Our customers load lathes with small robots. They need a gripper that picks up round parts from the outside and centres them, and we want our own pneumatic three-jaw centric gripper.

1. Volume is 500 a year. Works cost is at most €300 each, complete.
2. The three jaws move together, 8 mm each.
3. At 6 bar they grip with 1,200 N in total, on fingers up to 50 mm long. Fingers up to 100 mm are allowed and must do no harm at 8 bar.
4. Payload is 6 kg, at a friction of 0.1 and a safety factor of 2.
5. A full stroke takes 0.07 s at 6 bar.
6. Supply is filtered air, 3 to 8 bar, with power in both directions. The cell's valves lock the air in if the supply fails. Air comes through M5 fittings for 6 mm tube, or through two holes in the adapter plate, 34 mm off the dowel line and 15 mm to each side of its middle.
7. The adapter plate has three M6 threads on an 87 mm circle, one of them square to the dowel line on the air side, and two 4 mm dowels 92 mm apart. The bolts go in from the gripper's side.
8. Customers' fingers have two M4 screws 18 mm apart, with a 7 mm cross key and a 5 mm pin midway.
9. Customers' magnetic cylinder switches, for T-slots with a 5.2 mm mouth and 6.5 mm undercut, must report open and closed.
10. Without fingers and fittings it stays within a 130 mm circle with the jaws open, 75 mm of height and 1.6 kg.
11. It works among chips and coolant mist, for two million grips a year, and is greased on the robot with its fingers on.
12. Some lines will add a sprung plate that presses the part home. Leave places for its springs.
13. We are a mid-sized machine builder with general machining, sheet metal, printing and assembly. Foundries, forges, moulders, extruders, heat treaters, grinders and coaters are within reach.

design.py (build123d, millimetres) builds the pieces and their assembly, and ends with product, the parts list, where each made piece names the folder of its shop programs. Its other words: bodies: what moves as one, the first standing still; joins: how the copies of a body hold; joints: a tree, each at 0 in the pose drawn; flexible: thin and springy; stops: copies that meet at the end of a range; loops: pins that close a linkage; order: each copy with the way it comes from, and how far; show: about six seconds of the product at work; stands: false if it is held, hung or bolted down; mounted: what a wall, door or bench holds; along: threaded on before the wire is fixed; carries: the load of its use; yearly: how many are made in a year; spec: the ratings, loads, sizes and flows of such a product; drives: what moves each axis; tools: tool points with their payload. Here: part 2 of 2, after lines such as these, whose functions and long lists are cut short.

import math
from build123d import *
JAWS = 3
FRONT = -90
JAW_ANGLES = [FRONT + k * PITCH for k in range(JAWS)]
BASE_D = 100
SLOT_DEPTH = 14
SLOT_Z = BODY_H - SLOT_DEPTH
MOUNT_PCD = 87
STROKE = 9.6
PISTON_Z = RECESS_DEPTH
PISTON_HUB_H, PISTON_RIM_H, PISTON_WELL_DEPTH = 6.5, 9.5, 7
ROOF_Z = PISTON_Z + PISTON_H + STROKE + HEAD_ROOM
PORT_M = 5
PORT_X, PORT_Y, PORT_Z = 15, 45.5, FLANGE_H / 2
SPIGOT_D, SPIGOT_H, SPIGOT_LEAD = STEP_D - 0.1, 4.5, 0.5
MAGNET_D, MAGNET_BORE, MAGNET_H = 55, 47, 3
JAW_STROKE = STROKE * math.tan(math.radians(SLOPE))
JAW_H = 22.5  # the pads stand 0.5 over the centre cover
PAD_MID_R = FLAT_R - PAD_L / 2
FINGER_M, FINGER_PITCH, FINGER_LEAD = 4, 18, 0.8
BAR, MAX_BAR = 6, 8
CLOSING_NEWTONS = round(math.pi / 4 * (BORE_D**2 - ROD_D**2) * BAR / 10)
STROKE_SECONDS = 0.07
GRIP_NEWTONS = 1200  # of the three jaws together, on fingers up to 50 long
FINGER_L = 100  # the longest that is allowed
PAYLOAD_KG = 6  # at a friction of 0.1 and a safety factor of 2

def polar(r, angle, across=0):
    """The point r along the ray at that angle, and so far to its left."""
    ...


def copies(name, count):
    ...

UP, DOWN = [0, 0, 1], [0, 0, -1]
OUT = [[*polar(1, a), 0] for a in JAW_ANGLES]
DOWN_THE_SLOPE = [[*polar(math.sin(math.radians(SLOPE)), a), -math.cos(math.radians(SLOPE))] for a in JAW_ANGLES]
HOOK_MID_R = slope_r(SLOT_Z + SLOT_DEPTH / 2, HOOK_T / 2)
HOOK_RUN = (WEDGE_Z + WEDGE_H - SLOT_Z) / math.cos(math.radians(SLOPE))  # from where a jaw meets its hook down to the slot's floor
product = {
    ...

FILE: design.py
    "joints": [
        {"name": "piston", "type": "slide", "on": "frame", "moves": "piston", "at": [0, 0, ROOF_Z], "axis": UP, "range": [0, STROKE]},
        *[{"name": f"jaw {k + 1}", "type": "slide", "on": "frame", "moves": f"jaw {k + 1}", "at": [*polar(PAD_MID_R, a), SLOT_Z + SLOT_DEPTH / 2], "axis": OUT[k], "range": [0, JAW_STROKE]}
          for k, a in enumerate(JAW_ANGLES)],
    ],
    "loops": [{"between": [f"jaw {k + 1}", "piston"], "type": "slot", "at": [*polar(HOOK_MID_R, a), SLOT_Z + SLOT_DEPTH / 2], "axis": [*polar(0, a, 1), 0], "along": DOWN_THE_SLOPE[k]}
              for k, a in enumerate(JAW_ANGLES)],
    "stops": [
        {"joint": "piston", "at": 0, "between": ["Piston-1", "Bottom cover-1"]},
        {"joint": "piston", "at": STROKE, "between": ["Piston-1", "Rod bush-1"]},
    ],
    # Supply: filtered air, 3 to 8 bar and 0.2 normal litres a stroke, from a 5/2 valve outside; a check valve there keeps the grip, and a pressure sensor after it bars a lift when the pressure is too low.
    # Opening: rear port at -x, or its bottom port, riser and lower gallery, to the room under the piston. Closing: the same at +x, by the upper gallery to the rod side.
    # The gripper has no electrics of its own: the user's two 24 V switches sit in the T-slots and sense the piston's ring magnet.
    "drives": [{"joint": "piston", "by": ["Body-1", "Piston-1"], "rated": CLOSING_NEWTONS, "peak": round(CLOSING_NEWTONS * MAX_BAR / BAR), "speed": round(STROKE / STROKE_SECONDS)}],
    "tools": [{"on": "Jaw-1", "at": [*polar(PAD_MID_R, FRONT), SLOT_Z + JAW_H], "payload_kg": PAYLOAD_KG}],
    "carries": [{"on": copies("Jaw", JAWS), "newtons": 10 * PAYLOAD_KG}],
    "stands": False,
    "mounted": ["Body-1"],  # bolted to the adapter plate of a robot's wrist
    # Tightening: piston screw (class 10.9) 8 N m, plate screws 3 N m, bottom screws 2 N m, cover screws 0.8 N m.
    # The rod seal is folded into its groove in the bush, and the piston seal, cover seal and wear ring are stretched over the rim
    "order": [
        {"put": ["Body-1"]},
        {"group": "bush set", "steps": [
            {"put": ["Rod bush-1"]},
            {"put": ["Rod seal-1"], "from": DOWN, "travel": 10},
        ]},
        {"put": ["@bush set"], "from": DOWN, "travel": 40},
        {"put": copies("Plate dowel", 2 * JAWS), "from": UP, "travel": 15},
        *[{"put": [f"Grease nipple-{k + 1}"], "from": OUT[k], "travel": 10} for k in range(JAWS)],
        {"put": ["Wedge-1"], "from": UP, "travel": 50},
        # One jaw at a time is lowered into its slot and onto its hook, and slides down that to the slot's floor
        *[{"put": [f"Jaw-{k + 1}"], "path": [[-HOOK_RUN * c for c in DOWN_THE_SLOPE[k]], [0, 0, JAW_H]]} for k in range(JAWS)],
        {"put": copies("Guide plate", JAWS), "from": UP, "travel": 15},
        {"put": copies("Plate screw", 4 * JAWS), "from": UP, "travel": 20},
        {"group": "piston set", "steps": [
            {"put": ["Piston-1"]},
            {"put": ["Magnet-1"], "from": UP, "travel": 10},
            {"put": ["Rod end seal-1"], "from": UP, "travel": 15},
            {"put": ["Piston seal-1"], "from": UP, "travel": 10},
            {"put": ["Wear ring-1"], "from": DOWN, "travel": 15},
        ]},
        {"put": ["@piston set"], "from": DOWN, "travel": 30},
        {"put": ["Piston screw-1"], "from": DOWN, "travel": 35},
        {"group": "cover set", "steps": [
            {"put": ["Bottom cover-1"]},
            {"put": ["Cover seal-1"], "from": UP, "travel": 10},
            {"put": copies("Port plug", 2), "from": DOWN, "travel": 10},
            {"put": copies("Feed seal", 2), "from": UP, "travel": 10},
        ]},
        {"put": ["@cover set"], "from": DOWN, "travel": 20},
        {"put": copies("Bottom screw", 2 * JAWS), "from": DOWN, "travel": 20},
        {"put": ["Centre cover-1"], "from": UP, "travel": 10},
        {"put": copies("Cover screw", JAWS), "from": UP, "travel": 15},
        {"put": ["Label-1"], "from": OUT[0], "travel": 10},
    ],
    "show": [
        {"move": {"piston": STROKE}, "seconds": 1.5},
        {"move": {"piston": STROKE / 3}, "seconds": 1},
        {"move": {"piston": STROKE}, "seconds": 1},
        {"move": {"piston": 0}, "seconds": 1.5},
        {"move": {"piston": STROKE}, "seconds": 0.5},
        {"move": {"piston": 0}, "seconds": 0.5},
    ],
    "spec": {
        "grams": 1420,
        "size": [BASE_D, None, None],
        "mates": [["Body-1", f"M{PORT_M}"], ["Body-1", f"PCD {MOUNT_PCD}"], ["Jaw-1", f"M{FINGER_M}"]],
        "work": [{"drive": "piston", "by": "fluid", "out": "jaw 1", "travel": round(JAW_STROKE), "newtons": GRIP_NEWTONS, "rated": CLOSING_NEWTONS}],
        "loads": [
            {"in": "Body-1", "bar": MAX_BAR},
            *[{"on": f"Jaw-{k + 1}", "newtons": round(GRIP_NEWTONS / JAWS * MAX_BAR / BAR), "way": OUT[k], "at": [*polar(PAD_MID_R, a), SLOT_Z + JAW_H + FINGER_L]} for k, a in enumerate(JAW_ANGLES)],
        ],
        "flows": [
            {"of": "air", "bar": BAR, "in": [-PORT_X, PORT_Y - 2, PORT_Z], "out": [0, -MAGNET_BORE / 2, PISTON_Z + (SPIGOT_H + PISTON_HUB_H) / 2], "bore": 2},
            {"of": "air", "bar": BAR, "in": [PORT_X, PORT_Y - 2, PORT_Z], "out": [0, -MAGNET_BORE / 2, ROOF_Z - STROKE / 2], "bore": 2},
        ],
    },
}
